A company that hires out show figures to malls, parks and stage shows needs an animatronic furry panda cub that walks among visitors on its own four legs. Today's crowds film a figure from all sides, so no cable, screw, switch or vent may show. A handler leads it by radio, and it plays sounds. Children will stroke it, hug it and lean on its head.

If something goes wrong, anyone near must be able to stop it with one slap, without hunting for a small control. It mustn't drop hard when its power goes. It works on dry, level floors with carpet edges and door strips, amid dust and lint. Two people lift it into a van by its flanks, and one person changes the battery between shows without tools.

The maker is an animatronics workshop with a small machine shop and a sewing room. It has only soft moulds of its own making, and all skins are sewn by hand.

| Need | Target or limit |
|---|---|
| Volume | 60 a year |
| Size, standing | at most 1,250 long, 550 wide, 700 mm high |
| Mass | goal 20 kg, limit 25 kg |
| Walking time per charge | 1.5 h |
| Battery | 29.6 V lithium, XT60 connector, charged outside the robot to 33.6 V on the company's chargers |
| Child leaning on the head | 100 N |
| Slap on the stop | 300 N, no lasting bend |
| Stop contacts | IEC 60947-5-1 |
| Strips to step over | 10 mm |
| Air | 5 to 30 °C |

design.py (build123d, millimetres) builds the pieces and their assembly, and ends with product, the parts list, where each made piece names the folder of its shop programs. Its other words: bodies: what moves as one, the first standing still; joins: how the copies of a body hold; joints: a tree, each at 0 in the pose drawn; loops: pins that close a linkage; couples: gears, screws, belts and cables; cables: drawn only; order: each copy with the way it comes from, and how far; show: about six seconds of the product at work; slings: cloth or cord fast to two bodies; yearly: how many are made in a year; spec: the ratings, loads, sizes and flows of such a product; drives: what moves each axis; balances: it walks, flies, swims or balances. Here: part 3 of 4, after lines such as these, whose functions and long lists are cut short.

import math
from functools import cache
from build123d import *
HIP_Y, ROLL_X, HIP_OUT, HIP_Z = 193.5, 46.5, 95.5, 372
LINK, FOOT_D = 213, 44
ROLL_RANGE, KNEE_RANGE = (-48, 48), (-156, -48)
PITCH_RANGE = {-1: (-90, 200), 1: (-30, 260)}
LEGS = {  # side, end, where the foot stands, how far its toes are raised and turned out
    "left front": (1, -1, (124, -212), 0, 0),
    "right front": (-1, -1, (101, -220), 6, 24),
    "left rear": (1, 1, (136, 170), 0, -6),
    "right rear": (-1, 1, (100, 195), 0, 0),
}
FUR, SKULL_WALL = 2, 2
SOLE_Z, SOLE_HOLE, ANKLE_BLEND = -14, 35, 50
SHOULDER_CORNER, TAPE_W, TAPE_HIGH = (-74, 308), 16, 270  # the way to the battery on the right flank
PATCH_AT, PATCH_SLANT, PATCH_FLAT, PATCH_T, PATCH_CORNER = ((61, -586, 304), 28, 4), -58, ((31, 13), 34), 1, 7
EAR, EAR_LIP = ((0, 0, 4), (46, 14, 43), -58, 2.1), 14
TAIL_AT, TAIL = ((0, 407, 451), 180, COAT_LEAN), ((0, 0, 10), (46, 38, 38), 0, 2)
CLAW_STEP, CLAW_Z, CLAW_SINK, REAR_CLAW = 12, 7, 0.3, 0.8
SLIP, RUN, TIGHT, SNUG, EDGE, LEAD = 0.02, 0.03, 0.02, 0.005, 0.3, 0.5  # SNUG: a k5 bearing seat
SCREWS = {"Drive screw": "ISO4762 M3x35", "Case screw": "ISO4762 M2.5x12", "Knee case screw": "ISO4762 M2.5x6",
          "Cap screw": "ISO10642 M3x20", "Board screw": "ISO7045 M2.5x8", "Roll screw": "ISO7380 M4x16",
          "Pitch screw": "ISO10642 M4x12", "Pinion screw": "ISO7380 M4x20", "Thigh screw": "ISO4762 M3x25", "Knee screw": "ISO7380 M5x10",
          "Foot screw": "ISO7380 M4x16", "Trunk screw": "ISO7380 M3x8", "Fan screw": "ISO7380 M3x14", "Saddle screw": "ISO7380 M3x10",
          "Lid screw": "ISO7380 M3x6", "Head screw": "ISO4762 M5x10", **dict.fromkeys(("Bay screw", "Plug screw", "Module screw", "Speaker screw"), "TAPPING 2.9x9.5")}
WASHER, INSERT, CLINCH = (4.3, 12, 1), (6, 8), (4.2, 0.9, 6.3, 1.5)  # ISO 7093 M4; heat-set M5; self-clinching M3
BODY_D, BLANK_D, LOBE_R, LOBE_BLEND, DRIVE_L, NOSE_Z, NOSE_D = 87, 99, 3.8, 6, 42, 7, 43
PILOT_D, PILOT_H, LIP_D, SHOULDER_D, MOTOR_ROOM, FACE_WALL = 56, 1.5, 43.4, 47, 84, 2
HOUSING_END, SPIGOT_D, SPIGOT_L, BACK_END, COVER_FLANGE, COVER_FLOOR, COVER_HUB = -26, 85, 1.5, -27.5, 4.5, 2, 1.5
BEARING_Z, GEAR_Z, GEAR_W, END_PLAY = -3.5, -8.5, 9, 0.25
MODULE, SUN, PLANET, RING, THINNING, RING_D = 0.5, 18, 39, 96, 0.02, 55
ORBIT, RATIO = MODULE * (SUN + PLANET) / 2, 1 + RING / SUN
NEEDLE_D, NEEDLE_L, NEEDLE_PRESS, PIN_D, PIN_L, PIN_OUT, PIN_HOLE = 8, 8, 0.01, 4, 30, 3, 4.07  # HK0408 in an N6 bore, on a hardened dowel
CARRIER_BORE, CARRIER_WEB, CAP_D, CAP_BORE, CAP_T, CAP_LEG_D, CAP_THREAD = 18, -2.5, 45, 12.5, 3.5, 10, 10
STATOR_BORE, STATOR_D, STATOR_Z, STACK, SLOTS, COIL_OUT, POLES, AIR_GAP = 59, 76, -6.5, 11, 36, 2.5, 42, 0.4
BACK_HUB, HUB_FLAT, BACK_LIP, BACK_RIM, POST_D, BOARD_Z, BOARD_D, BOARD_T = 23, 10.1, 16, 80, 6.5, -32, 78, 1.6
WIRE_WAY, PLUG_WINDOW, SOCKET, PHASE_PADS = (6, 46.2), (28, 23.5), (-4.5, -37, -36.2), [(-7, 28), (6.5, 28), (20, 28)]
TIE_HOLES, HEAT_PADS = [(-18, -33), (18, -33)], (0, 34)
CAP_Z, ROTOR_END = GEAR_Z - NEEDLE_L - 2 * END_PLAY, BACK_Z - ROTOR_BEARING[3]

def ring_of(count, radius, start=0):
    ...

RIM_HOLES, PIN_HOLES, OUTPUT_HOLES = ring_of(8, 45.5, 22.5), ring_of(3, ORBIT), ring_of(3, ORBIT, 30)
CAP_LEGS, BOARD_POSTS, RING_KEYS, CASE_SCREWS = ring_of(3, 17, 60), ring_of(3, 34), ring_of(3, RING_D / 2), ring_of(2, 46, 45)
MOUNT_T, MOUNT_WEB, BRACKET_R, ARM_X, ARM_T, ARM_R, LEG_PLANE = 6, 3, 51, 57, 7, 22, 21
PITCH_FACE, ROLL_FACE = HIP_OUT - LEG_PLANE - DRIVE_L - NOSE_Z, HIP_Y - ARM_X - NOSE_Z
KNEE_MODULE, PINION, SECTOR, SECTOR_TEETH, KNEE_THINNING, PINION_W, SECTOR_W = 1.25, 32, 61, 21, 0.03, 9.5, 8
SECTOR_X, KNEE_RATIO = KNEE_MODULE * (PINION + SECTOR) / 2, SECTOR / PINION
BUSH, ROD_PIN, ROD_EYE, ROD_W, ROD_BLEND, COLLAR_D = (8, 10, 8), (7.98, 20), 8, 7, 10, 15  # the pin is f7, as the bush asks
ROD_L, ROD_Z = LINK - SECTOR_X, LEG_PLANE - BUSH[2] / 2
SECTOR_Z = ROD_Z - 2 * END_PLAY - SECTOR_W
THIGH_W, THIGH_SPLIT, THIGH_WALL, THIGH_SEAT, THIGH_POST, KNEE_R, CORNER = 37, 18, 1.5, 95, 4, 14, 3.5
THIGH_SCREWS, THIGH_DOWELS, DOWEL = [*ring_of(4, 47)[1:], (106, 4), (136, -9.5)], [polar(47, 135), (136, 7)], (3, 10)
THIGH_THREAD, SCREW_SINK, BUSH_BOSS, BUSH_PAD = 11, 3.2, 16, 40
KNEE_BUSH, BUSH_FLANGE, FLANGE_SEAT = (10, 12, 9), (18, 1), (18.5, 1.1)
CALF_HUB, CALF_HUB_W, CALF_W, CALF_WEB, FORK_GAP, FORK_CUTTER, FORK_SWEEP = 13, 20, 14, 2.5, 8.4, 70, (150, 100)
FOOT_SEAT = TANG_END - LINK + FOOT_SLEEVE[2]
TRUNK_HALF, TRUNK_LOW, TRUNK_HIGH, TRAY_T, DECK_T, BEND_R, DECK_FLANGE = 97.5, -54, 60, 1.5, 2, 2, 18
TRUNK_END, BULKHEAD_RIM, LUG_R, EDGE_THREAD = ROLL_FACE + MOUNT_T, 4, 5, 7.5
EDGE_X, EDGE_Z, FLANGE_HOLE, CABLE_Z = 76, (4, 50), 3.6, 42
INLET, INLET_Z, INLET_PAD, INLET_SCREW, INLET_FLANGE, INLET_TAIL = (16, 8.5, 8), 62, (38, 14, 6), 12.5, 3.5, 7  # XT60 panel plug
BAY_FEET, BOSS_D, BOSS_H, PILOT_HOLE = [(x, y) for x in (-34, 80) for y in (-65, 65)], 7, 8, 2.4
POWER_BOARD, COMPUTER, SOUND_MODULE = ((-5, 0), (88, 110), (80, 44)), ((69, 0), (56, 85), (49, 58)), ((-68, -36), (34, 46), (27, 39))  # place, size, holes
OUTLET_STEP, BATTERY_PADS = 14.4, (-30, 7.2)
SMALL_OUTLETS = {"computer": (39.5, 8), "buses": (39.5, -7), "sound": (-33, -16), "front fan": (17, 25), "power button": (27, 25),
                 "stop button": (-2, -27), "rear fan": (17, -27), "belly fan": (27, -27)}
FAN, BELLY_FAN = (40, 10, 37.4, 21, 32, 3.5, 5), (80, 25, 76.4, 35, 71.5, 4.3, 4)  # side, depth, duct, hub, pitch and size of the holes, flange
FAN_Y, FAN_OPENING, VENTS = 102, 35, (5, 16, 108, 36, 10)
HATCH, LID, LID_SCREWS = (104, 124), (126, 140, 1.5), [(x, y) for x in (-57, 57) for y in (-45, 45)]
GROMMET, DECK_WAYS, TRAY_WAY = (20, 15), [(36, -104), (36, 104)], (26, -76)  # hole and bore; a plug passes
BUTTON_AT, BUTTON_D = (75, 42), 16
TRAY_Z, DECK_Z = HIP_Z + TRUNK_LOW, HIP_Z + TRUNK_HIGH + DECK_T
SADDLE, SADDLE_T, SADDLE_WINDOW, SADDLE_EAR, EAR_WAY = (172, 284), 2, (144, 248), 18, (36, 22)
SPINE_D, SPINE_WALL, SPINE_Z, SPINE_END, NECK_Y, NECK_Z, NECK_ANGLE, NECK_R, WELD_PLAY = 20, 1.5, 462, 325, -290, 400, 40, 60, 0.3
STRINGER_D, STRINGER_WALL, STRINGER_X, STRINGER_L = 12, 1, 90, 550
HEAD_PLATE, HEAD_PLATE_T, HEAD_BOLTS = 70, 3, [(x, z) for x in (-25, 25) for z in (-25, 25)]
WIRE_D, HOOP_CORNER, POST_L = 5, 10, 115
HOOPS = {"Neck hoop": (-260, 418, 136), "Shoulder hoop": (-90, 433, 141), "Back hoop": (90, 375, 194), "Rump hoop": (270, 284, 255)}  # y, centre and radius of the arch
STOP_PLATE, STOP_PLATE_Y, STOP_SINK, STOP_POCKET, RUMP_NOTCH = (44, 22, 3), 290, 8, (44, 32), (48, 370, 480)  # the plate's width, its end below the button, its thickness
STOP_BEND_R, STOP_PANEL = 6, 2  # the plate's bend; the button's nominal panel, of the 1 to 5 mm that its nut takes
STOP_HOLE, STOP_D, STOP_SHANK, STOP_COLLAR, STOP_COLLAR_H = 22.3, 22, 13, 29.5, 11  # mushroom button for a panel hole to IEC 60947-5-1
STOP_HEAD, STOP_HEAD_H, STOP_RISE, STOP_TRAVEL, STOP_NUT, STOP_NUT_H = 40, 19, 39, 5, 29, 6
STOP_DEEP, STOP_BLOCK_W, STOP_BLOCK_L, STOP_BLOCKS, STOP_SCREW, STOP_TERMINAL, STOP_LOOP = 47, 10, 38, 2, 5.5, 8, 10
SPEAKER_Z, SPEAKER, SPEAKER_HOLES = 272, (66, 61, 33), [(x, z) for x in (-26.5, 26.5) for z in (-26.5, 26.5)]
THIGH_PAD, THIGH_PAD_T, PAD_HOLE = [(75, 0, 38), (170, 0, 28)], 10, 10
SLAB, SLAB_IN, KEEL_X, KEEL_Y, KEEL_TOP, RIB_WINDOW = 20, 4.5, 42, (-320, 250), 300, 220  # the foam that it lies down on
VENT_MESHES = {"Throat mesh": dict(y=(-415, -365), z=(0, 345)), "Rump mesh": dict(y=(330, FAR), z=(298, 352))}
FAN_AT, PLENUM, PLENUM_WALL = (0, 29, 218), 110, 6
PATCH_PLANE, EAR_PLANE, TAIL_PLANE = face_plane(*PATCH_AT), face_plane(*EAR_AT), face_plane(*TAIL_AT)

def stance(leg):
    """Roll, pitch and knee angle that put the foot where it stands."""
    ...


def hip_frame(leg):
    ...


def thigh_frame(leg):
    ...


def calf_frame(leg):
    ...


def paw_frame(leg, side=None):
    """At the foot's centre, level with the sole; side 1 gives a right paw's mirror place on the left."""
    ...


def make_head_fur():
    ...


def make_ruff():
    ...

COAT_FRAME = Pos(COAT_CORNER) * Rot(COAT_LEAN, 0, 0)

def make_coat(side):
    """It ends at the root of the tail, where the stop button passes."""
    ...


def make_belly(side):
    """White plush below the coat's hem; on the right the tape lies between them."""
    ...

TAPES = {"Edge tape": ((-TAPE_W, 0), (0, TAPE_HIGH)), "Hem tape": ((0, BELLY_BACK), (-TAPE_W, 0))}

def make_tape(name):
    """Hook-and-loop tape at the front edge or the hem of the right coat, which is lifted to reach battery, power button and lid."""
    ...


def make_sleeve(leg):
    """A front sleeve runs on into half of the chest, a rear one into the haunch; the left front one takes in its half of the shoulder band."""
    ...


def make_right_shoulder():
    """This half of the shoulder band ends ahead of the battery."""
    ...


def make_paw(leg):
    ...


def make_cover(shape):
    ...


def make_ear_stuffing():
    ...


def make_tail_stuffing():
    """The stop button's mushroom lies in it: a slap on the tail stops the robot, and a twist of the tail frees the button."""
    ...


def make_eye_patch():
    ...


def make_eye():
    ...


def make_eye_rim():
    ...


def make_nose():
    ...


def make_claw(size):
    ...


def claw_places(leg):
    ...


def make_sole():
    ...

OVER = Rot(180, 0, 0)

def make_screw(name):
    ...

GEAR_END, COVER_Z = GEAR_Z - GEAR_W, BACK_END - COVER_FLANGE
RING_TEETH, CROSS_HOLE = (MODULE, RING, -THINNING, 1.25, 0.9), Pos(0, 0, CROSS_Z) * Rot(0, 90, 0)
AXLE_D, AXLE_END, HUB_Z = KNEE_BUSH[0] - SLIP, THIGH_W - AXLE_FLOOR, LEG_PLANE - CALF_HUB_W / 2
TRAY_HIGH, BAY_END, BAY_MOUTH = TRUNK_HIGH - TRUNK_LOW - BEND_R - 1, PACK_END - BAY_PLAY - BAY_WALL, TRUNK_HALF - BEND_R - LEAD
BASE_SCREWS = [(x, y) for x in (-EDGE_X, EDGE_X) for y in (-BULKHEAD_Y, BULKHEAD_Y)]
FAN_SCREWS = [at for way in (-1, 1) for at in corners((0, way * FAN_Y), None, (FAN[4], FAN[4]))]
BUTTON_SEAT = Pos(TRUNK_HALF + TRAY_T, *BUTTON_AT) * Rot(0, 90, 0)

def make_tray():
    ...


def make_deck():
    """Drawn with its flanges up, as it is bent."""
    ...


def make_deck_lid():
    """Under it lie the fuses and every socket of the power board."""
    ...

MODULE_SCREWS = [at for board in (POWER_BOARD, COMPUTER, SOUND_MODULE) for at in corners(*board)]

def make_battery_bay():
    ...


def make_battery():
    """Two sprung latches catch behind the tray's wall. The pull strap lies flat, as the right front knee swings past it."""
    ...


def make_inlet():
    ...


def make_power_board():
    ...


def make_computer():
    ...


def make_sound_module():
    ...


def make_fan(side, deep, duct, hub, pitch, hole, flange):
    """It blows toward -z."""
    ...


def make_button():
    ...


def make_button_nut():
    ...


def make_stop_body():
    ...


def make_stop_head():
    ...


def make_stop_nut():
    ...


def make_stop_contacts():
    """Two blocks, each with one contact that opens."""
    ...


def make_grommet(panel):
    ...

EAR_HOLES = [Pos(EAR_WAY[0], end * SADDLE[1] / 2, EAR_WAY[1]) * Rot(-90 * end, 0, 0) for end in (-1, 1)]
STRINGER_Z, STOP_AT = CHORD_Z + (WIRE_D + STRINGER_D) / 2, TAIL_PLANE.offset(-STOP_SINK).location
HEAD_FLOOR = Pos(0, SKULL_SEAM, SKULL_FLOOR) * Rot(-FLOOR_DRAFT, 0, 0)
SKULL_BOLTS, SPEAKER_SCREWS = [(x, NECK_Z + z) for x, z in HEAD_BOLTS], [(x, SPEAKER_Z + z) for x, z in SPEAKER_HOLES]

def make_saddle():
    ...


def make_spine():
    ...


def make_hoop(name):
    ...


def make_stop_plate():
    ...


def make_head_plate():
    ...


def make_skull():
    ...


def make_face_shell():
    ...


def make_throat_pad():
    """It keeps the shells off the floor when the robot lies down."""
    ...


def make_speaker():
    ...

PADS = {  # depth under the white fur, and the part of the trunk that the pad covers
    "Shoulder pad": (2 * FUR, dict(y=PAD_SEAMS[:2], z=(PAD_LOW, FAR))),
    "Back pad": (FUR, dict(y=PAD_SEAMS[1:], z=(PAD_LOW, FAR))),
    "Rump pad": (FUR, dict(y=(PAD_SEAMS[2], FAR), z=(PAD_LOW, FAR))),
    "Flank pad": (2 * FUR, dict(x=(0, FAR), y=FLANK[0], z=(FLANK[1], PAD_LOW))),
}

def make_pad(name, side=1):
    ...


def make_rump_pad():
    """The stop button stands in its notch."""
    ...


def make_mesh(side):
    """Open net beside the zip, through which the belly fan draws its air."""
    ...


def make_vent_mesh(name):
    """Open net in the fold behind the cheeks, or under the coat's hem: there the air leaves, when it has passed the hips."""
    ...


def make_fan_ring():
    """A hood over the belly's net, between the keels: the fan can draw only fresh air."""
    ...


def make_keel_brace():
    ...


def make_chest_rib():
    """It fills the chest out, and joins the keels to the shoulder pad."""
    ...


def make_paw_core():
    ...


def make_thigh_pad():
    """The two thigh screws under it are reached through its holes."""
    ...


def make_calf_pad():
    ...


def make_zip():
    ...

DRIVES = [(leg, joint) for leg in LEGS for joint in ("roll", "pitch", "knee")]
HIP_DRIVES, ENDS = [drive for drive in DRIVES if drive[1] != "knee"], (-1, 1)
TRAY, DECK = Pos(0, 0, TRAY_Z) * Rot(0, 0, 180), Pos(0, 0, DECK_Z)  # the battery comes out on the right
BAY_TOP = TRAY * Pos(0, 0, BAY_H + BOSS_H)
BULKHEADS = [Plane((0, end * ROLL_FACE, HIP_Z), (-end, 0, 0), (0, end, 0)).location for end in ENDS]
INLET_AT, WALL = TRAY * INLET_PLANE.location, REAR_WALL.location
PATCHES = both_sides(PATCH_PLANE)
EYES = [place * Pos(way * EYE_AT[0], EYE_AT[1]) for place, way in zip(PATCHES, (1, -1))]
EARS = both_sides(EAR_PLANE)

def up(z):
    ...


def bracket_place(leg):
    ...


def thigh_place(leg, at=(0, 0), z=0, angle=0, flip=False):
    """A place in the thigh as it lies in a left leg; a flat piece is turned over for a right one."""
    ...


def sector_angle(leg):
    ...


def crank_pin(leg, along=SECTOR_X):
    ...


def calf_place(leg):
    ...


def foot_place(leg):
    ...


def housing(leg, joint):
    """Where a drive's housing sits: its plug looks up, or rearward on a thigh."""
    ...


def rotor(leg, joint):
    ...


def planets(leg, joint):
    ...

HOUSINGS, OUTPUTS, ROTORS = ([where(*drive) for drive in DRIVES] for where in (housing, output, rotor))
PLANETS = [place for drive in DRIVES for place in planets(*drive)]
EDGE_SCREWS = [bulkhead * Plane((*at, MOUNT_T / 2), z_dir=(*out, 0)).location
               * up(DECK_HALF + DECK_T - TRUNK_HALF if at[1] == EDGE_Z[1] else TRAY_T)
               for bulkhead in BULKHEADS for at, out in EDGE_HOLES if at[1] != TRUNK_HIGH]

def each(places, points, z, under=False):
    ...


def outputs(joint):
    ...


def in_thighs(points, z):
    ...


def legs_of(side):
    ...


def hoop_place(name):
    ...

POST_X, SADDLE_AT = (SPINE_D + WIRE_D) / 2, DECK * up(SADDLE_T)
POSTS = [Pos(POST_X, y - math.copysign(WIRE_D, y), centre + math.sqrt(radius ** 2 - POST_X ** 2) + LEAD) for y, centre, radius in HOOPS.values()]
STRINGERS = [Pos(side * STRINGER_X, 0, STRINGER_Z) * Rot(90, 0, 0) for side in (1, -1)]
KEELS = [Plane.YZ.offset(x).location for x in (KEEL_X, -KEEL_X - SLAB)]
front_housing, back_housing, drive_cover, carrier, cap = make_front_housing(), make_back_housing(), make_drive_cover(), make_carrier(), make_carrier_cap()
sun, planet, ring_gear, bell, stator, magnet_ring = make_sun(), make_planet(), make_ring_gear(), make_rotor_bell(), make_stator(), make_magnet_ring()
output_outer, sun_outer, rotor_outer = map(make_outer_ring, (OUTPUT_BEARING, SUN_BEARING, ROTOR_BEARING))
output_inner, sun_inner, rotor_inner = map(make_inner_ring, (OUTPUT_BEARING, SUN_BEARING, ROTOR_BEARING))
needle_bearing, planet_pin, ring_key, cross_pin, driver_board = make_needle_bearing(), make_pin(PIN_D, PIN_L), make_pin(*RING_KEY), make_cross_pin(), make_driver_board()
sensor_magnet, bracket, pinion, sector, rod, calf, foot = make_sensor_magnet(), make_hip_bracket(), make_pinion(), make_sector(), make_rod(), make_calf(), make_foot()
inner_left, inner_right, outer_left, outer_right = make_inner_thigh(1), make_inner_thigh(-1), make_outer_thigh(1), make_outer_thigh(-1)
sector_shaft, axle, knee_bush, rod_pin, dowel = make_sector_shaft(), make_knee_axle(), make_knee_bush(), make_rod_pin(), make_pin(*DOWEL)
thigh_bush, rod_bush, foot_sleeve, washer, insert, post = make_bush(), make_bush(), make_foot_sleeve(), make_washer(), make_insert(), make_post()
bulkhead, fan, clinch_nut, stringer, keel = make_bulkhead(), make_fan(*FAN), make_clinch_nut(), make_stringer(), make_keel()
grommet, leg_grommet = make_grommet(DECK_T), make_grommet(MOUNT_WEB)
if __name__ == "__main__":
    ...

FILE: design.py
    thigh_pad, calf_pad, paw_core, sole, claw, rear_claw = make_thigh_pad(), make_calf_pad(), make_paw_core(), make_sole(), make_claw(1), make_claw(REAR_CLAW)
    ear, ear_stuffing, patch, eye, eye_rim = make_cover(EAR), make_ear_stuffing(), make_eye_patch(), make_eye(), make_eye_rim()
    screw = {name: make_screw(size) for name, size in SCREWS.items()}

    assembly = Compound(children=[
        TRAY * make_tray(),  # Tray-1
        DECK * up(-DECK_T) * OVER * make_deck(),  # Deck-1
        *[place * bulkhead for place in BULKHEADS],  # Bulkhead
        *[place * screw["Trunk screw"] for place in EDGE_SCREWS],  # Trunk screw
        TRAY * make_battery_bay(),  # Battery bay-1
        *[place * screw["Bay screw"] for place in each([TRAY], BAY_FEET, -TRAY_T, under=True)],  # Bay screw
        TRAY * make_battery(),  # Battery-1
        INLET_AT * make_inlet(),  # Battery plug-1
        *[place * screw["Plug screw"] for place in each([INLET_AT], ring_of(2, INLET_SCREW), INLET_FLANGE)],  # Plug screw
        BAY_TOP * Pos(POWER_BOARD[0]) * make_power_board(),  # Power board-1
        BAY_TOP * Pos(COMPUTER[0]) * make_computer(),  # Computer-1
        BAY_TOP * Pos(SOUND_MODULE[0]) * make_sound_module(),  # Sound module-1
        *[place * screw["Module screw"] for place in each([BAY_TOP], MODULE_SCREWS, BOARD_T)],  # Module screw
        *[DECK * Pos(0, end * FAN_Y, FAN[1]) * OVER * fan for end in ENDS],  # Fan
        *[place * screw["Fan screw"] for place in each([DECK], FAN_SCREWS, FAN[1])],  # Fan screw
        *[place * clinch_nut for place in each([DECK], FAN_SCREWS + LID_SCREWS, -DECK_T, under=True)],  # Clinch nut
        DECK * make_deck_lid(),  # Deck lid-1
        *[place * screw["Lid screw"] for place in each([DECK], LID_SCREWS, LID[2])],  # Lid screw
        TRAY * BUTTON_SEAT * make_button(),  # Push switch-1
        TRAY * BUTTON_SEAT * up(-TRAY_T) * OVER * make_button_nut(),  # Switch nut-1
        *[place * grommet for place in each([DECK], DECK_WAYS, 0) + [SADDLE_AT * hole for hole in EAR_HOLES]],  # Grommet
        *[place * leg_grommet for place in each(BULKHEADS, [(0, CABLE_Z)], MOUNT_WEB)],  # Bulkhead grommet
        TRAY * Pos(TRAY_WAY) * make_grommet(TRAY_T),  # Tray grommet-1

        *[place * front_housing for place in HOUSINGS],  # Front housing
        *[place * back_housing for place in HOUSINGS],  # Back housing
        *[place * drive_cover for place in HOUSINGS],  # Drive cover
        *[place * ring_gear for place in HOUSINGS],  # Ring gear
        *[place * ring_key for place in each(HOUSINGS, RING_KEYS, GEAR_END)],  # Ring key
        *[place * stator for place in HOUSINGS],  # Stator
        *[place * up(GEAR_Z) * output_outer for place in HOUSINGS],  # Output bearing outer
        *[place * up(ROTOR_END) * rotor_outer for place in HOUSINGS],  # Rotor bearing outer
        *[place * up(BOARD_Z - BOARD_T) * driver_board for place in HOUSINGS],  # Driver board
        *[place * screw["Board screw"] for place in each(HOUSINGS, BOARD_POSTS, BOARD_Z - BOARD_T, under=True)],  # Board screw
        *[place * screw["Drive screw"] for place in each(HOUSINGS, RIM_HOLES, MOUNT_WEB)],  # Drive screw
        *[place * screw["Case screw"] for place in each([housing(*drive) for drive in HIP_DRIVES], CASE_SCREWS, COVER_Z, under=True)],  # Case screw
        *[place * screw["Knee case screw"] for place in each([housing(leg, "knee") for leg in LEGS], CASE_SCREWS, BACK_END, under=True)],  # Knee case screw
        *[place * carrier for place in OUTPUTS],  # Carrier
        *[place * cap for place in OUTPUTS],  # Carrier cap
        *[place * up(GEAR_Z) * output_inner for place in OUTPUTS],  # Output bearing inner
        *[place * up(GEAR_Z + LEAD) * sun_outer for place in OUTPUTS],  # Sun bearing outer
        *[place * planet_pin for place in each(OUTPUTS, PIN_HOLES, NOSE_Z + PIN_OUT - PIN_L)],  # Planet pin
        *[place * screw["Cap screw"] for place in each(OUTPUTS, CAP_LEGS, CAP_Z - CAP_T, under=True)],  # Cap screw
        *[place * planet for place in PLANETS],  # Planet
        *[place * needle_bearing for place in PLANETS],  # Needle bearing
        *[place * sun for place in ROTORS],  # Sun
        *[place * bell for place in ROTORS],  # Rotor bell
        *[place * CROSS_HOLE * cross_pin for place in ROTORS],  # Cross pin
        *[place * magnet_ring for place in ROTORS],  # Magnet ring
        *[place * up(ROTOR_END) * sensor_magnet for place in ROTORS],  # Encoder magnet
        *[place * up(GEAR_Z + LEAD) * sun_inner for place in ROTORS],  # Sun bearing inner
        *[place * up(ROTOR_END) * rotor_inner for place in ROTORS],  # Rotor bearing inner

        *[bracket_place(leg) * bracket for leg in LEGS],  # Hip bracket
        *[place * screw["Roll screw"] for place in each(outputs("roll"), OUTPUT_HOLES, NOSE_Z + ARM_T)],  # Roll screw
        *[place * screw["Pitch screw"] for place in each(outputs("pitch"), OUTPUT_HOLES, NOSE_Z + COVER_HUB + COVER_FLOOR)],  # Pitch screw
        *[thigh_place(leg) * inner_left for leg in legs_of(1)],  # Left inner thigh
        *[thigh_place(leg) * inner_right for leg in legs_of(-1)],  # Right inner thigh
        *[thigh_place(leg, z=THIGH_W) * OVER * outer_left for leg in legs_of(1)],  # Left outer thigh
        *[thigh_place(leg, z=THIGH_W) * OVER * outer_right for leg in legs_of(-1)],  # Right outer thigh
        *[place * screw["Thigh screw"] for place in in_thighs(THIGH_SCREWS, THIGH_W - SCREW_SINK)],  # Thigh screw
        *[place * dowel for place in in_thighs(THIGH_DOWELS, THIGH_SPLIT + 4 - DOWEL[1])],  # Thigh dowel
        *[thigh_place(leg, (SECTOR_X, 0), z) * thigh_bush for leg in LEGS for z in (0, THIGH_W - BUSH[2])],  # Thigh bush
        *[place * up(NOSE_Z) * pinion for place in outputs("knee")],  # Pinion
        *[place * screw["Pinion screw"] for place in each(outputs("knee"), OUTPUT_HOLES, NOSE_Z + PINION_W)],  # Pinion screw
        *[thigh_place(leg, (SECTOR_X, 0), SECTOR_Z + SECTOR_W / 2, sector_angle(leg), flip=True) * sector for leg in LEGS],  # Sector
        *[place * sector_shaft for place in in_thighs([(SECTOR_X, 0)], 0)],  # Sector shaft
        *[thigh_place(leg, crank_pin(leg), ROD_Z) * rod for leg in LEGS],  # Rod
        *[thigh_place(leg, crank_pin(leg, x), ROD_Z) * rod_bush for leg in LEGS for x in (SECTOR_X, LINK)],  # Rod bush
        *[thigh_place(leg, crank_pin(leg, x), z) * rod_pin for leg in LEGS for x, z in ((SECTOR_X, SECTOR_Z), (LINK, HUB_Z))],  # Rod pin
        *[place * axle for place in in_thighs([(LINK, 0)], 0)],  # Knee axle
        *[place * screw["Knee screw"] for place in in_thighs([(LINK, 0)], THIGH_W)],  # Knee screw
        *[calf_place(leg) * side * up(CALF_HUB_W / 2 - FLANGE_SEAT[1]) * knee_bush for leg in LEGS for side in (Location(), OVER)],  # Knee bush
        *[calf_place(leg) * calf for leg in LEGS],  # Calf
        *[foot_place(leg) * foot for leg in LEGS],  # Foot
        *[foot_place(leg) * up(-FOOT_SEAT) * foot_sleeve for leg in LEGS],  # Foot sleeve
        *[foot_place(leg) * up(-FOOT_SEAT) * OVER * washer for leg in LEGS],  # Foot washer
        *[foot_place(leg) * up(-FOOT_SEAT - WASHER[2]) * OVER * screw["Foot screw"] for leg in LEGS],  # Foot screw

        SADDLE_AT * make_saddle(),  # Saddle-1
        *[place * screw["Saddle screw"] for place in each([SADDLE_AT], BASE_SCREWS, 0)],  # Saddle screw
        Pos(0, 0, 0) * make_spine(),  # Spine tube-1
        hoop_place("Neck hoop") * make_hoop("Neck hoop"),  # Neck hoop-1
        hoop_place("Shoulder hoop") * make_hoop("Shoulder hoop"),  # Shoulder hoop-1
        hoop_place("Back hoop") * make_hoop("Back hoop"),  # Back hoop-1
        hoop_place("Rump hoop") * make_hoop("Rump hoop"),  # Rump hoop-1
        *[place * post for place in POSTS],  # Post
        *[place * stringer for place in STRINGERS],  # Stringer
        Pos(0, 0, 0) * make_stop_plate(),  # Stop plate-1
        STOP_AT * make_stop_body(),  # Stop button body-1
        STOP_AT * make_stop_head(),  # Stop button head-1
        STOP_AT * up(STOP_PANEL - STOP_PLATE[2]) * make_stop_nut(),  # Stop button nut-1
        STOP_AT * Rot(0, 0, 90) * make_stop_contacts(),  # Stop button contacts-1
        WALL * Pos(0, NECK_Z) * make_head_plate(),  # Head plate-1
        *[place * screw["Head screw"] for place in each([WALL], SKULL_BOLTS, HEAD_PLATE_T)],  # Head screw
        *[place * insert for place in each([WALL], SKULL_BOLTS, 0)],  # Skull insert
        WALL * Pos(0, SPEAKER_Z) * make_speaker(),  # Speaker-1
        *[place * screw["Speaker screw"] for place in each([WALL], SPEAKER_SCREWS, 1.5)],  # Speaker screw
        *[thigh_place(leg, z=THIGH_W + THIGH_PAD_T / 2, flip=True) * thigh_pad for leg in LEGS],  # Thigh pad
        *[calf_place(leg) * calf_pad for leg in LEGS],  # Calf pad
        *[paw_frame(leg) * paw_core for leg in LEGS],  # Paw core
        Pos(0, 0, 0) * make_skull(),  # Skull-1
        Pos(0, 0, 0) * make_face_shell(),  # Face shell-1
        Pos(0, 0, 0) * make_pad("Shoulder pad"),  # Shoulder pad-1
        Pos(0, 0, 0) * make_pad("Back pad"),  # Back pad-1
        Pos(0, 0, 0) * make_rump_pad(),  # Rump pad-1
        Pos(0, 0, 0) * make_pad("Flank pad", 1),  # Left flank pad-1
        Pos(0, 0, 0) * make_pad("Flank pad", -1),  # Right flank pad-1
        HEAD_FLOOR * make_throat_pad(),  # Throat pad-1
        *[place * keel for place in KEELS],  # Keel
        Plane.XZ.offset(-KEEL_Y[1]).location * make_keel_brace(),  # Keel brace-1
        Plane.XZ.offset(-KEEL_Y[0]).location * make_chest_rib(),  # Chest rib-1

        Pos(0, 0, 0) * make_head_fur(),  # Head fur-1
        Pos(0, 0, 0) * make_ruff(),  # Ruff-1
        COAT_FRAME * make_coat(1),  # Left coat-1
        COAT_FRAME * make_coat(-1),  # Right coat-1
        COAT_FRAME * make_belly(1),  # Left belly-1
        COAT_FRAME * make_belly(-1),  # Right belly-1
        COAT_FRAME * make_tape("Edge tape"),  # Edge tape-1
        COAT_FRAME * make_tape("Hem tape"),  # Hem tape-1
        paw_frame("right front") * make_right_shoulder(),  # Right shoulder-1
        paw_frame("left front") * make_sleeve("left front"),  # Left front sleeve-1
        paw_frame("right front") * make_sleeve("right front"),  # Right front sleeve-1
        paw_frame("left rear") * make_sleeve("left rear"),  # Left rear sleeve-1
        paw_frame("right rear") * make_sleeve("right rear"),  # Right rear sleeve-1
        paw_frame("left front") * make_paw("left front"),  # Left front paw-1
        paw_frame("right front") * make_paw("right front"),  # Right front paw-1
        paw_frame("left rear") * make_paw("left rear"),  # Left rear paw-1
        paw_frame("right rear") * make_paw("right rear"),  # Right rear paw-1
        Pos(0, 0, 0) * make_zip(),  # Belly zip-1
        Pos(0, 0, 0) * make_mesh(1),  # Left belly mesh-1
        Pos(0, 0, 0) * make_mesh(-1),  # Right belly mesh-1
        Pos(0, 0, 0) * make_vent_mesh("Throat mesh"),  # Throat mesh-1
        Pos(0, 0, 0) * make_vent_mesh("Rump mesh"),  # Rump mesh-1
        Pos(0, 0, 0) * make_fan_ring(),  # Fan ring-1
        Pos(FAN_AT) * up(BELLY_FAN[1]) * OVER * make_fan(*BELLY_FAN),  # Belly fan-1
        *[paw_frame(leg) * up(SOLE_Z - FUR) * sole for leg in LEGS],  # Sole
        *[place * claw for leg in list(LEGS)[:2] for place in claw_places(leg)],  # Front claw
        *[place * rear_claw for leg in list(LEGS)[2:] for place in claw_places(leg)],  # Rear claw
        *[place * ear for place in EARS],  # Ear
        *[place * ear_stuffing for place in EARS],  # Ear stuffing
        TAIL_PLANE.location * make_cover(TAIL),  # Tail-1
        TAIL_PLANE.location * make_tail_stuffing(),  # Tail stuffing-1
        *[place * patch for place in (PATCHES[0], PATCHES[1] * up(PATCH_T) * Rot(0, 180, 0))],  # Eye patch
        *[place * eye for place in EYES],  # Eye
        *[place * eye_rim for place in EYES],  # Eye rim
        Pos(0, 0, 0) * make_nose(),  # Nose-1
    ])


# ---------------------------------------------------------------- product
ALU, HARD_ALU, SHEET_ALU, GEAR_STEEL, STEEL = "aluminium 6061-T6", "aluminium 7075-T6", "aluminium 5052-H32", "alloy steel 42CrMo4", "structural steel S355"
SLEEVES, PAWS = ([f"{leg.capitalize()} {panel}" for leg in LEGS] for panel in ("sleeve", "paw"))
MESHES, BELLIES = ["Left belly mesh", "Right belly mesh"], ["Left belly", "Right belly"]
MADE = [  # material, finish, pieces
    (ALU, "aluminium", ["Front housing", "Back housing", "Bulkhead", "Left inner thigh", "Right inner thigh", "Left outer thigh", "Right outer thigh"]),
    (HARD_ALU, "aluminium", ["Drive cover", "Carrier", "Carrier cap", "Rotor bell", "Hip bracket", "Rod", "Calf"]),
    (SHEET_ALU, "aluminium", ["Tray", "Deck", "Deck lid"]),
    (GEAR_STEEL, "steel", ["Sun", "Planet", "Ring gear", "Pinion", "Sector", "Sector shaft", "Knee axle", "Rod pin"]),
    (STEEL, "black paint", ["Saddle", "Spine tube", "Head plate", *HOOPS, "Post", "Stringer", "Stop plate"]),
    ("FR4", "green plastic", ["Driver board", "Power board"]),
    ("PA12", "white plastic", ["Battery bay"]),
    ("PETG", "white plastic", ["Skull"]),
    ("ABS", "white plastic", ["Face shell"]),
    ("rubber NR", "#b89468 rubber", ["Foot"]),
    ("foam", "#e4dcb4 foam", ["Shoulder pad", "Back pad", "Rump pad", "Left flank pad", "Right flank pad", "Throat pad", "Ear stuffing", "Tail stuffing"]),
    ("foam", "#2a2a2a foam", ["Thigh pad", "Calf pad", "Paw core", "Keel", "Keel brace", "Chest rib", "Fan ring"]),
    ("fabric", "#f6f3ea fabric", ["Head fur", "Ruff", "Left coat", "Right coat", *BELLIES, "Tail"]),  # plush is drawn as a skin on the outline of its pile
    ("fabric", "#101012 fabric", [*SLEEVES, "Right shoulder", *PAWS, "Sole", "Ear", "Eye patch", *MESHES, *VENT_MESHES]),  # the meshes are open spacer net, drawn solid
    ("resin", "#eadfc0 plastic", ["Front claw", "Rear claw"]),
    ("resin", "#242428 plastic", ["Nose"]),
    ("resin", "#4a4c55 plastic", ["Eye rim"]),
]
MOTOR = "frameless outer-rotor brushless motor 83 x 11, 36 slots, 42 poles, 29.6 V, 1.35 N m rated, 4 N m peak, 1850 rpm, 10k thermistor in the winding"
PLAIN_BUSH = "wrapped composite bush 8 x 10 x 8"
SWITCH, STOP = "panel push button 16 mm, latching, flush, 3 A", "emergency stop button 22 mm, 40 mm head, twist release, 2 NC"
BOUGHT = {  # fans, power button, needle bearings, zip and tape are drawn in one piece
    **{name: {"bought": size} for name, size in SCREWS.items()},
    **{f"{name} bearing {ring}": {"bought": f"BEARING {size}"} for name, size in (("Sun", 684), ("Rotor", 6800)) for ring in ("inner", "outer")},
    **{f"Output bearing {ring}": {"bought": "slim crossed roller bearing 40 x 51 x 5, 2.7 kN", "material": "bearing steel", "finish": "ground steel", "grams": grams}
       for ring, grams in (("inner", 12), ("outer", 15))},
    **{name: {"bought": f"hardened dowel pin {d} m6 x {length}, steel, ISO 8734", "material": "hardened steel, 60 HRC", "finish": "ground steel", "grams": grams}
       for name, d, length, grams in (("Planet pin", PIN_D, PIN_L, 3), ("Thigh dowel", *DOWEL, 0.55))},
    **{name: {"bought": size, "material": "mild steel strip with sintered bronze and PTFE lining", "finish": "tin-plated steel", "grams": grams}
       for name, size, grams in (("Thigh bush", PLAIN_BUSH, 1.7), ("Rod bush", PLAIN_BUSH, 1.7), ("Knee bush", "flanged composite bush 10 x 12 x 9, flange 18", 3.4))},
    "Stator": {"bought": MOTOR, "material": "electrical steel and copper", "finish": "copper", "grams": 130},
    "Magnet ring": {"bought": MOTOR, "material": "steel ring with NdFeB magnets", "finish": "blackened steel", "grams": 70},
    "Needle bearing": {"bought": "drawn cup needle bearing HK0408, 4 x 8 x 8", "material": "bearing steel", "finish": "bright steel", "grams": 1.6},
    "Encoder magnet": {"bought": "encoder disc magnet 6 x 2.5, diametrally magnetised, N35SH", "material": "NdFeB", "finish": "nickel", "grams": 0.5},
    "Ring key": {"bought": "ISO2338 1.5x6"},
    "Cross pin": {"bought": "slotted spring pin ISO 8752 2 x 10, heavy duty, 2.82 kN", "material": "spring steel", "finish": "oiled spring steel", "grams": 0.15, "flexible": True},
    "Foot sleeve": {"bought": "aluminium round spacer M4 x 5, plain, outside 8", "material": "aluminium", "finish": "plain aluminium", "grams": 0.5},
    "Foot washer": {"bought": "large washer ISO7093 M4, 12 x 1", "material": "zinc steel", "finish": "zinc steel", "grams": 0.8},
    "Clinch nut": {"bought": "CLINCH M3"},
    "Skull insert": {"bought": "INSERT M5x8"},
    "Battery": {"bought": "lithium-ion battery pack 29.6 V 8 Ah, 40 A, with protection board, thermistor, pull strap, two latches and floating XT60 socket",
                "material": "lithium cells in a PC-ABS case", "finish": "dark grey plastic", "grams": 1750},
    "Battery plug": {"bought": "XT60 panel plug, 60 A", "material": "PA6 with gilt brass pins", "finish": "yellow plastic", "grams": 7},
    "Computer": {"bought": "Linux single-board computer 5 V 8 W with heat sink, inertial unit, radio and four RS-485 ports", "material": "FR4", "finish": "green plastic", "grams": 75},
    "Sound module": {"bought": "sound player and amplifier module 5 V 3 W", "material": "FR4", "finish": "blue plastic", "grams": 12},
    "Speaker": {"bought": "square-frame cone speaker, 66 mm, 4 ohm, 5 W", "material": "steel, ferrite and paper", "finish": "black paint", "grams": 138},
    "Fan": {"bought": "axial fan 40 x 40 x 10, 5 V 0.9 W, 11 m3/h", "material": "pbt, glass-filled", "finish": "black plastic", "grams": 17},
    "Belly fan": {"bought": "axial fan 80 x 80 x 25, 5 V 2.4 W, 64 m3/h", "material": "pbt, glass-filled", "finish": "black plastic", "grams": 74},
    "Push switch": {"bought": SWITCH, "material": "stainless steel 304", "finish": "stainless steel", "grams": 16,
                    "threads": [{"male": True, "d": BUTTON_D, "pitch": 1, "from": [0, 0, 0], "to": [0, 0, -15]}]},
    "Switch nut": {"bought": "panel nut M16 x 1", "material": "nickel brass", "finish": "nickel", "grams": 2.4,
                   "threads": [{"male": False, "d": BUTTON_D, "pitch": 1, "from": [0, 0, 3], "to": [0, 0, 0]}]},
    "Stop button body": {"bought": STOP, "material": "pa6", "finish": "black plastic", "grams": 14,
                         "threads": [{"male": True, "d": STOP_D, "pitch": 1.5, "from": [0, 0, -STOP_SHANK], "to": [0, 0, -0.5]}]},
    "Stop button nut": {"bought": STOP, "material": "pa6", "finish": "grey plastic", "grams": 4,
                        "threads": [{"male": False, "d": STOP_D, "pitch": 1.5, "from": [0, 0, -STOP_PANEL - STOP_NUT_H], "to": [0, 0, -STOP_PANEL]}]},
    "Stop button head": {"bought": STOP, "material": "pa6", "finish": "red plastic", "grams": 14},
    "Stop button contacts": {"bought": STOP, "material": "pa6", "finish": "grey plastic", "grams": 28},
    **{name: {"bought": f"push-in rubber cable grommet, bore {GROMMET[1]}, for {panel} mm sheet", "material": "rubber", "finish": "black rubber", "grams": 1.6, "flexible": True}
       for name, panel in (("Grommet", DECK_T), ("Tray grommet", TRAY_T), ("Bulkhead grommet", MOUNT_WEB))},
    **{name: {"bought": f"sew-on hook-and-loop tape, {TAPE_W} wide, both halves", "material": "nylon fabric", "finish": "#f6f3ea fabric", "grams": 4} for name in TAPES},
    "Belly zip": {"bought": "nylon coil zip No. 5, 500 long", "material": "nylon fabric", "finish": "#101012 fabric", "grams": 11},
    "Eye": {"bought": "acrylic dome eye 14 mm, dark brown", "material": "acrylic", "finish": "#140d08 gloss plastic", "grams": 0.6},
}
bodies, joins, joints, loops, couples, drives, order = {"trunk": []}, [], [], [], [], [], []
X, Y, Z = Vector(1, 0, 0), Vector(0, 1, 0), Vector(0, 0, 1)


def listed(v):
    return [round(c, 5) + 0 for c in v]


def axis(place):
    return Plane(place).z_dir


def copies(name, index=0, count=1):
    return [f"{name}-{index * count + k + 1}" for k in range(count)]


def put(names, way=None, travel=0):
    return {"put": names, "from": listed(way), "travel": travel} if way else {"put": names}


def group(name, *steps):
    order.append({"group": name, "steps": list(steps)})
    return ["@" + name]


def join(kind, host, *guests):
    joins.extend([guest, host[0], kind] for names in guests for guest in names)


def hinge(name, parent, child, place, way, limits=None, now=0):
    joints.append({"name": name, "type": "hinge", "on": parent, "moves": child, "at": listed(place.position), "axis": listed(way)}
                  | ({"range": [round(end - now, 1) for end in limits]} if limits else {}))


def add_drive(leg, joint, parent, child, turned, way):
    """One drive between two links; turned is the hinge of its carrier. Gives the group that is built on the bench."""
    index, name, out = DRIVES.index((leg, joint)), f"{leg} {joint}", axis(housing(leg, joint))
    part = lambda piece, count=1: copies(piece, index, count)
    case = copies("Knee case screw", list(LEGS).index(leg), 2) if joint == "knee" else copies("Case screw", HIP_DRIVES.index((leg, joint)), 2)
    fixed = ("Front housing", "Back housing", "Drive cover", "Ring gear", "Stator", "Output bearing outer", "Rotor bearing outer", "Driver board")
    bodies.setdefault(parent, []).extend(sum(map(part, fixed), part("Ring key", 3) + part("Board screw", 3) + part("Drive screw", 8) + case))
    bodies.setdefault(child, []).extend(sum(map(part, ("Carrier", "Carrier cap", "Output bearing inner", "Sun bearing outer")), part("Planet pin", 3) + part("Cap screw", 3)))
    bodies[f"{name} rotor"] = sum(map(part, ("Sun", "Rotor bell", "Cross pin", "Magnet ring", "Encoder magnet", "Sun bearing inner", "Rotor bearing inner")), [])
    hinge(f"{name} rotor", parent, f"{name} rotor", housing(leg, joint), way)
    for k, (place, wheel, needles) in enumerate(zip(planets(leg, joint), part("Planet", 3), part("Needle bearing", 3)), 1):
        bodies[f"{name} planet {k}"] = [wheel, needles]
        hinge(f"{name} planet {k}", child, f"{name} planet {k}", place, way)
        join("press", [wheel], [needles])
        couples.append({"follows": f"{name} planet {k}", "drive": turned, "ratio": -RING / PLANET, "between": [wheel, *part("Ring gear")], "planet": True})
    couples.append({"follows": f"{name} rotor", "drive": turned, "ratio": RATIO, "between": part("Sun") + part("Planet", 3)[:1], "planet": True})
    join("press", part("Carrier"), part("Planet pin", 3))
    join("press", part("Rotor bell"), part("Cross pin"), part("Rotor bearing inner"))
    join("press", part("Sun"), part("Sun bearing inner"))
    # Ring gear and sun slide into retaining compound, and are turned until their keys and cross pin go in
    join("glue", part("Front housing"), part("Ring gear"), part("Ring key", 3), part("Stator"), part("Output bearing outer"))
    join("glue", part("Rotor bell"), part("Sun"), part("Magnet ring"), part("Encoder magnet"))
    join("glue", part("Carrier"), part("Output bearing inner"), part("Sun bearing outer"))
    join("glue", part("Back housing"), part("Rotor bearing outer"))
    bearing = lambda kind: part(f"{kind} bearing outer") + part(f"{kind} bearing inner")
    spider = group(f"{name} carrier", put(part("Carrier")), put(bearing("Sun"), -out, 8), put(part("Planet pin", 3), out, 30))
    spinner = group(f"{name} bell", put(part("Rotor bell")), put(part("Sun"), out, 12), put(part("Cross pin"), axis(rotor(leg, joint) * CROSS_HOLE), 12),
                    put(part("Encoder magnet"), -out, 5), put(part("Magnet ring"), out, 8))
    wheels = [group(f"{name} wheel {k + 1}", put([part("Planet", 3)[k]]), put([part("Needle bearing", 3)[k]], out, 10)) for k in range(3)]
    lid = group(f"{name} back", put(part("Back housing")), put(bearing("Rotor"), out, 8))
    return group(f"{name} drive", put(part("Front housing")), put(bearing("Output"), -out, 26), put(part("Stator"), -out, 24), put(part("Ring gear"), -out, 20),
                 put(part("Ring key", 3), -out, 16), put(spider, out, 24), *(put(wheel, -out, 20) for wheel in wheels), put(part("Carrier cap"), -out, 20),
                 put(part("Cap screw", 3), -out, 26), put(spinner, -out, 24), put(lid, -out, 8), put(part("Driver board"), -out, 5),
                 put(part("Board screw", 3), -out, 10), *([] if joint == "knee" else [put(part("Drive cover"), -out, 12)]), put(case, -out, 14))

def add_leg(leg):
    """Links, joints and knee linkage of one leg. Gives the steps that build it on its bulkhead, on the bench."""
    (side, end, *_), index, (roll, pitch, knee) = LEGS[leg], list(LEGS).index(leg), stance(leg)
    part = lambda piece, count=1: copies(piece, index, count)
    hip, thigh, shin, shoe, wheel, crank, link = (f"{leg} {body}" for body in ("hip", "thigh", "calf", "paw", "pinion", "sector", "rod"))
    inner, outer = (copies(f"{leg.split()[0].capitalize()} {half} thigh", legs_of(side).index(leg)) for half in ("inner", "outer"))
    out, along, down = axis(thigh_place(leg)), Y * end, -axis(foot_place(leg))
    across, (crank_end, lever_end), bushes, paw = out * side, part("Rod pin", 2), part("Thigh bush", 2), copies(PAWS[index])
    # The ranges are the mechanism's. In costume the controller holds roll to 20 degrees, pitch between 0 and 100 and the knee between -140 and -55
    hinge(f"{leg} roll", "trunk", hip, hip_frame(leg), Y * -side, ROLL_RANGE, roll)
    hinge(f"{leg} pitch", hip, thigh, thigh_frame(leg), across, PITCH_RANGE[end], pitch)
    hinge(f"{leg} knee", thigh, shin, calf_frame(leg), across, KNEE_RANGE, knee)
    joints.append({"name": f"{leg} ankle", "type": "ball", "on": shin, "moves": shoe, "at": listed(paw_frame(leg).position), "axis": listed(X), "slack": True})
    hinge(crank, thigh, crank, thigh_place(leg, (SECTOR_X, 0), LEG_PLANE), across)
    hinge(link, crank, link, thigh_place(leg, crank_pin(leg), LEG_PLANE), across)
    hinge(wheel, thigh, wheel, thigh_place(leg), across)
    loops.append({"between": [link, shin], "at": listed(thigh_place(leg, crank_pin(leg, LINK), LEG_PLANE).position), "axis": listed(across)})
    couples.append({"follows": wheel, "drive": crank, "ratio": -KNEE_RATIO, "between": part("Pinion") + part("Sector")})
    bodies[hip] = part("Hip bracket") + part("Roll screw", 3)
    bodies[thigh] = (inner + outer + bushes + part("Pitch screw", 3) + part("Thigh screw", 5) + part("Thigh dowel", 2) + part("Knee axle") + part("Knee screw")
                     + part("Thigh pad"))
    bodies[shin] = part("Calf") + part("Knee bush", 2) + [lever_end] + part("Foot") + part("Foot sleeve") + part("Foot washer") + part("Foot screw") + part("Calf pad")
    bodies[shoe] = part("Paw core") + paw + part("Sole") + claws(leg)
    bodies[wheel], bodies[crank], bodies[link] = part("Pinion") + part("Pinion screw", 3), part("Sector") + part("Sector shaft") + [crank_end], part("Rod") + part("Rod bush", 2)
    units = [add_drive(leg, "roll", "trunk", hip, f"{leg} roll", Y * -side), add_drive(leg, "pitch", hip, thigh, f"{leg} pitch", across),
             add_drive(leg, "knee", thigh, wheel, wheel, across)]
    for k, (joint, gearing) in enumerate((("roll", 1), ("pitch", 1), ("knee", KNEE_RATIO))):
        drives.append({"joint": f"{leg} {joint}", "by": copies("Stator", 3 * index + k) + copies("Magnet ring", 3 * index + k), "brake": False,
                       "rated": round(RATED * gearing, 1), "peak": round(PEAK * gearing, 1), "speed": round(SPEED / gearing)})
    join("press", inner, bushes[:1], part("Thigh dowel", 2))
    join("press", outer, bushes[1:])
    join("press", part("Sector"), part("Sector shaft"), [crank_end])
    join("press", part("Rod"), part("Rod bush", 2))
    join("press", part("Calf"), part("Knee bush", 2))
    join("glue", outer, part("Thigh pad"))
    join("glue", part("Calf"), [lever_end], part("Calf pad"))
    join("glue", paw, part("Paw core"), claws(leg))
    join("sew", paw, part("Sole"), copies(SLEEVES[index]))
    bushed = group(f"{leg} bushed rod", put(part("Rod")), put(part("Rod bush", 2), out, 10))
    lower = group(f"{leg} lower leg", put(part("Calf")), *(put([bush], across * way, 10) for bush, way in zip(part("Knee bush", 2), (1, -1))),
                  put(bushed, -Plane(thigh_place(leg, angle=-20)).x_dir, 20), put([lever_end], out, 22))
    geared = group(f"{leg} sector shaft", put(part("Sector")), put(part("Sector shaft"), out, 18), put([crank_end], out, 10))
    halves = [group(f"{leg} inner half", put(inner), put(bushes[:1], out, 20), put(part("Thigh dowel", 2), out, 8)),
              group(f"{leg} outer half", put(outer), put(bushes[1:], -out, 20))]
    screws = [copies("Drive screw", 3 * index + k, 8) for k in range(3)]
    return [
        put(units[0], -along, 20), put(screws[0], along, 40), put(part("Hip bracket"), along, 10), put(part("Roll screw", 3), along, 18),
        {"put": units[1], "path": [listed(-out * 12), listed(along * 110)]}, put(screws[1], out, 40),
        put(copies("Drive cover", 3 * index + 2), out, 10), put(part("Pitch screw", 3), out, 24), put(units[2], out, 12), put(halves[0], out, 12), put(screws[2], out, 50),
        put(part("Pinion"), out, 14), put(part("Pinion screw", 3), out, 24), put(geared, out, 20), put(part("Knee axle"), -out, 36), put(lower, out, 28),
        put(halves[1], out, 20), put(part("Thigh screw", 5), out, 30), put(part("Knee screw"), out, 12),
        put(part("Paw core"), down, 60), put(part("Foot"), down, 50), put(part("Foot sleeve"), down, 18), put(part("Foot washer"), down, 14),
        put(part("Foot screw"), down, 30)]


def claws(leg):
    return copies("Front claw" if LEGS[leg][1] < 0 else "Rear claw", LEGS[leg][0] < 0, 5)


RATED, PEAK, SPEED = 8, 23.7, 1720  # one drive at its output, less the losses of its gears
leg_steps = {leg: add_leg(leg) for leg in LEGS}
one = copies
bodies["trunk"] += one("Tray")
walls = [group(f"bulkhead {k + 1}", put(one("Bulkhead", k)), put(one("Bulkhead grommet", k), Y * end, 8),
               *(step for leg in LEGS if LEGS[leg][1] == end for step in leg_steps[leg])) for k, end in enumerate(ENDS)]
bay = group("bay", put(one("Battery bay")), put(one("Battery plug"), X, 18), put(copies("Plug screw", 0, 2), X, 12),
            put(one("Power board") + one("Computer") + one("Sound module"), Z, 10), put(copies("Module screw", 0, 12), Z, 20))
deck = group("deck", put(one("Deck")), put(copies("Clinch nut", 0, 12), -Z, 5), put(copies("Grommet", 0, 2), Z, 8), put(copies("Fan", 0, 2), Z, 5), put(copies("Fan screw", 0, 8), Z, 14))
tailward = axis(STOP_AT)
frame = group("costume frame", put(one("Saddle")), put(one("Spine tube"), -Y, 480), put(one("Head plate"), -Y, 10), put([f"{name}-1" for name in HOOPS], Z, 10),
              put(copies("Post", 0, 4), X, 10), *(put(one("Stringer", k), -axis(place), STRINGER_L) for k, place in enumerate(STRINGERS)), put(one("Stop plate"), Z, 10),
              put(one("Stop button body") + one("Stop button head"), tailward, 16), put(one("Stop button nut"), -tailward, 14), put(one("Stop button contacts"), -tailward, 5),
              *(put(one("Grommet", 2 + k), Y * end, 8) for k, end in enumerate(ENDS)))
rest = group("belly rest", put(one("Keel")), put(one("Fan ring") + one("Keel brace"), -X, 10), put(one("Belly fan"), Z, 10), put(one("Keel", 1), -X, 10))
face = group("head", put(one("Skull")), put(copies("Skull insert", 0, 4), Y, 10), put(one("Speaker"), Y, 36), put(copies("Speaker screw", 0, 4), Y, 12),
             put(one("Face shell"), -Y, 10), put(one("Throat pad"), -Z, 10), put(one("Head fur"), -Y, 250),
             *(put(one(name, k), axis(EARS[k]), 45) for k in range(2) for name in ("Ear stuffing", "Ear")),
             *(put(one(name, k), axis(PATCHES[k]), 10) for k in range(2) for name in ("Eye patch", "Eye rim", "Eye")), put(one("Nose"), -Y, 20))


def edge_screws(way, top):
    return put([f"Trunk screw-{k + 1}" for k, place in enumerate(EDGE_SCREWS) if axis(place).dot(way) > 0.9 and (place.position.Z > HIP_Z + EDGE_Z[0] + 1) == top], way, 10)


# The leads are plugged in through the deck's hatch, once frame, head and belly fan are on
order += [put(one("Tray")), put(one("Tray grommet"), Z, 8), put(bay, Z, 115), put(copies("Bay screw", 0, 4), -Z, 12), put(one("Push switch"), -X, 36), put(one("Switch nut"), X, 34),
          *(put(wall, Y * end, 60) for wall, end in zip(walls, ENDS)), *(edge_screws(way, False) for way in (-Z, X, -X)),
          put(deck, Z, 25), *(edge_screws(way, True) for way in (X, -X)), put(frame, Z, 60), put(copies("Saddle screw", 0, 4), Z, 12),
          {"put": rest, "path": [listed(-Z * 5), listed(Y * 720)]}, put(one("Chest rib"), -Y, 130), put(face, -Y, 40), put(copies("Head screw", 0, 4), Y, 12),
          {"put": one("Deck lid"), "path": [listed(Z * 6), listed(-X * 170)]}, put(copies("Lid screw", 0, 4), Z, 10),
          *(put(one("Thigh pad", k), axis(thigh_place(leg)), 5) for k, leg in enumerate(LEGS)), *(put(one("Calf pad", k), Plane(calf_place(leg)).y_dir, 80) for k, leg in enumerate(LEGS)),
          *(put(one(name), Z, 140) for name in list(PADS)[:3]), put(one("Left flank pad"), X, 40), put(one("Right flank pad"), -X, 40),
          put(one("Belly zip"), -Z, 20), put(one("Throat mesh"), -Z, 60), put(one("Rump mesh"), Y, 90), *(put(one(name), -Z, 70) for name in MESHES),
          *(put(one(name), X * LEGS[leg][0], 260) for leg, name in zip(LEGS, SLEEVES)), put(one("Right shoulder"), -X, 260),
          put([f"{name}-1" for name in PAWS], -Z, 40), put(copies("Sole", 0, 4), -Z, 10), put(one("Battery"), -X, 260),
          *(put(one(name), X * side - Z, 30) for name, side in zip(BELLIES, (1, -1))), *(put(one(name), -X, 260) for name in TAPES),
          put(one("Left coat"), X, 260), put(one("Right coat"), -X, 260), put(one("Ruff"), Z, 240), put(one("Tail stuffing"), tailward, 40), put(one("Tail"), tailward, 55),
          *(put(claws(leg), -Y, 25) for leg in LEGS)]
bodies["stop button"] = one("Stop button head")
joints.append({"name": "stop button", "type": "slide", "on": "trunk", "moves": "stop button", "at": listed((STOP_AT * up(STOP_RISE)).position),
               "axis": listed(-tailward), "range": [0, STOP_TRAVEL]})
# Every screw in metal gets thread locker, and the gears get grease; neither is listed
join("press", one("Deck"), copies("Clinch nut", 0, 12))
join("snap", one("Deck"), copies("Grommet", 0, 2))
join("snap", one("Saddle"), copies("Grommet", 1, 2))
join("snap", one("Tray"), one("Tray grommet"), one("Battery"))
for k in range(2):
    join("snap", one("Bulkhead", k), one("Bulkhead grommet", k))
    join("weld", one("Stringer", k), one("Saddle"), *map(one, HOOPS))
    join("glue", one("Keel", k), one("Tray"), one("Keel brace"), one("Chest rib"), one("Fan ring"))
join("weld", one("Spine tube"), one("Saddle"), one("Head plate"), one("Stop plate"), *map(one, HOOPS), copies("Post", 0, 4))
for k, name in enumerate(HOOPS):
    join("weld", one(name), one("Post", k))
join("press", one("Skull"), copies("Skull insert", 0, 4))  # melted in with a hot tip
join("glue", one("Shoulder pad"), one("Neck hoop"), one("Shoulder hoop"), one("Back pad"), one("Chest rib"), one(SLEEVES[0]), one("Right shoulder"))
join("glue", one("Back pad"), one("Back hoop"), one("Rump pad"), one("Left flank pad"), one("Right flank pad"), one("Left coat"), one("Right coat"))
join("glue", one("Rump pad"), one("Rump hoop"))
join("glue", one("Skull"), one("Face shell"), one("Throat pad"))
join("glue", one("Head fur"), one("Skull"), one("Face shell"), one("Nose"), *(copies(name, 0, 2) for name in ("Eye patch", "Eye rim", "Eye", "Ear stuffing")))
join("sew", one("Head fur"), copies("Ear", 0, 2), one("Ruff"))
join("sew", one("Left coat"), one("Right coat"), one("Tail"), one(SLEEVES[2]), one(BELLIES[0]))
join("sew", one("Right coat"), one(SLEEVES[3]))
join("sew", one("Edge tape"), one("Right coat"), one("Right shoulder"), one(SLEEVES[1]))  # each tape has one half on the coat, and one under it
join("sew", one("Hem tape"), one("Right coat"), one(BELLIES[1]))
join("sew", one("Right shoulder"), *map(one, SLEEVES[:2]))
join("sew", one("Belly zip"), *map(one, SLEEVES + MESHES))
join("sew", one("Throat mesh"), *map(one, SLEEVES[:2]))
join("sew", one("Rump mesh"), *map(one, SLEEVES[2:]))
for belly, sleeve in zip(BELLIES, SLEEVES[2:]):
    join("sew", one(belly), one(sleeve))
join("glue", one("Fan ring"), one("Belly fan"))
join("glue", one("Tail"), one("Tail stuffing"))


def stride(seconds, *moves):
    """On the floor a paw lies level."""
    return {"move": {f"{leg} {joint}": angle for leg, move in zip(LEGS, moves) for joint, angle in zip(("roll", "pitch", "knee", "ankle.turn"), move)}, "seconds": seconds}


STAND, PUSH, REACH, FORE_LIFT, HIND_LIFT, SWAY = (0, 0, 0, 0), (0, 3, 2, -5), (0, -9, 3, 6), (0, 1, -16, 0), (0, 8, -20, 12), 6
trot = [stride(0.5, FORE_LIFT, STAND, STAND, HIND_LIFT), stride(0.5, REACH, PUSH, PUSH, REACH),
        stride(0.5, STAND, FORE_LIFT, HIND_LIFT, STAND), stride(0.5, PUSH, REACH, REACH, PUSH)]
sway = [stride(0.7, *((way * side * SWAY, 0, 0, 0) for side, *_ in LEGS.values())) for way in (1, -1, 0)]
show = [*trot, *trot, *sway]


def lead(d, colour, *spots):
    """Each spot is a body, a place on it, and a point and a direction in that place."""
    return {"d": d, "finish": f"{colour} rubber",
            "through": [[body, listed((place * Pos(at)).position), listed(axis(place * Plane(at, z_dir=way).location))] for body, place, at, way in spots]}


def in_trunk(*spots):
    return [("trunk", Location(), at, way) for at, way in spots]


def pair(*spots, plus=1, tails=((), ())):
    """A red and a black wire, side by side in the trunk, with the red one on the side of the plus pin. Each runs its own tail alone."""
    return [lead(1.2, colour, *(("trunk", Pos(plus * step, -plus * step), at, way) for at, way in spots), *in_trunk(*tail))
            for step, colour, tail in zip((0.7, -0.7), ("red", "black"), tails)]


def motor_leads(body, place):
    """Three phases and the thermistor's twin lead: from the coils over the rotor's rim, down the channel and in to the board."""
    top, low, bend = -FACE_WALL - 1, BOARD_Z + 1.8, 5
    wires = [(1.6, "red", x, WIRE_WAY[1] - 2, pad) for x, pad in zip((-1.8, 0, 1.8), PHASE_PADS)] + [(0.9, "white", 0.9, MOTOR_ROOM / 2 + 0.8, HEAT_PADS)]
    return [lead(d, colour, *((body, place, at, way) for at, way in (
        ((x, STATOR_D / 2 - 2, top), Y), ((x, out - bend, top), Y), ((x, out, top - bend), -Z), ((x, out, low + bend), -Z), ((x, out - bend, low), -Y),
        ((*pad, BOARD_Z + 0.8), (pad[0] - x, -8, 0))))) for d, colour, x, out, pad in wires]


def leg_leads(leg):
    """One lead to each drive from an outlet of its own: two 1 mm2 power cores, a twisted pair and a thin core. Those of hip and thigh hang in loops."""
    side, end, *_ = LEGS[leg]
    hip, thigh, ahead, way = f"{leg} hip", f"{leg} thigh", Y * end, HIP_Z + CABLE_Z
    outlet = lambda k: in_trunk((on_board(-side * (k + 0.5) * OUTLET_STEP, -end * (POWER_BOARD[1][1] / 2 - 4), 2.6), ahead))
    passage = lambda step, rise: in_trunk(((side * step, end * (ROLL_FACE - DRIVE_L), way + 5), ahead),
                                          *(((side * 2.6, end * at, way + rise), ahead) for at in (ROLL_FACE - 8, TRUNK_END + MOUNT_WEB)))
    plug = lambda body, joint: [(body, housing(leg, joint), (SOCKET[0], SOCKET[1] - step, SOCKET[2]), Y) for step in (3, 0)]
    on_hip = lambda u, v, w, way: (hip, hip_frame(leg), (side * u, v, w), (side * way[0], *way[1:]))
    roll_x, knee_plug = (housing(leg, "roll") * Pos(SOCKET)).position.X, (thigh_frame(leg).inverse() * housing(leg, "knee") * Pos(SOCKET)).position
    by_plug = lambda u, v, w: (thigh, thigh_frame(leg), knee_plug + (side * u, v, w), -Z)
    return [
        lead(5, "black", *outlet(2), *in_trunk(((roll_x - side * 4, end * 83, HIP_Z + 53), (side * 0.4, end, 0))), *plug("trunk", "roll")),
        lead(5, "black", *outlet(0), *passage(3, 2.6), *in_trunk(((side * 12, end * 170, HIP_Z + 70), (side * 0.4, end, 1))),
             on_hip(-16, 0, 76, (0.6, end, -0.2)), *plug(hip, "pitch")),
        lead(5, "black", *outlet(1), *passage(10, -2.6), *in_trunk(((side * 30, end * 165, HIP_Z + 57), (side, end, 0.6))), on_hip(PITCH_FACE, -8 * end, 60, (1, -0.3, 0)),
             on_hip(54, -42, 76, (0.2, -0.3, 1)), on_hip(50, -18, 96, (-0.2, 1, 0)), by_plug(2, 16, 36), by_plug(0, 16, 13), *plug(thigh, "knee")),
        *(wire for body, joint in (("trunk", "roll"), (hip, "pitch"), (thigh, "knee")) for wire in motor_leads(body, housing(leg, joint)))]


def on_board(x, y, z, board=POWER_BOARD):
    return tuple((BAY_TOP * Pos(board[0]) * Pos(x, y, BOARD_T + z)).position)


def socket(name):
    return on_board(*SMALL_OUTLETS[name], 7), Z


def to_module(name, board, x, y):
    start, end = Vector(socket(name)[0]), Vector(on_board(x, y, 7, board))
    return [socket(name), (tuple((start + end) / 2 + Z * min((end - start).length / 2.2, 10)), end - start), (tuple(end), -Z)]


def through_deck(end, step):
    x, y = DECK_WAYS[end > 0]
    return [((x + step, y - end * 22, DECK_Z - 7), Y * end), ((x + step, y - end * 8, DECK_Z - 11), Y * end), ((x + step, y, DECK_Z - 3), Z), ((x + step, y, DECK_Z + 2), Z)]


def through_ear(end, step=0):
    return [((EAR_WAY[0] + step, end * (SADDLE[1] / 2 + along), DECK_Z + SADDLE_T + EAR_WAY[1]), Y * end) for along in (-14, 4)]


def off_board(name, end):
    (x, y, _), _ = start = socket(name)
    return [start, ((x, y + end * 12, LOOP_Z), Y * end)]


def stop_leads(block):
    """A stop contact lies between the terminals at the two ends of its block. The black wire crosses behind the spine's end to the right one."""
    (x, y), level = SMALL_OUTLETS["stop button"], SPINE_Z - 4 + 2 * block
    beside = lambda side, out: tuple((STOP_AT * Pos(-side * (STOP_BLOCK_L / 2 + out), block * STOP_BLOCK_W / 2, STOP_TERMINAL - STOP_DEEP - out)).position)
    left, right = ([(beside(side, STOP_LOOP), tailward), (beside(side, 0), X * -side)] for side in (1, -1))
    crossing = [((BESIDE_SPINE, SPINE_END, level), Y), ((0, SPINE_END + STOP_LOOP, level), -X)]
    return pair((on_board(x + 2.5 * block, y, 7), Z), *through_deck(1, 3 + 1.5 * block), *through_ear(1, 1.5 * block),
                *(((BESIDE_SPINE, along, level), Y) for along in (HIP_Y + 20, STOP_PLATE_Y)), tails=(left, crossing + right))


LOOP_Z, BESIDE_SPINE, HEADER_X = DECK_Z - 5, SPINE_D / 2 + WIRE_D + 3, -24.5
INLET_X, BUTTON_END = BAY_END - INLET_PAD[2] - INLET_TAIL, (TRAY * BUTTON_SEAT * up(-33)).position
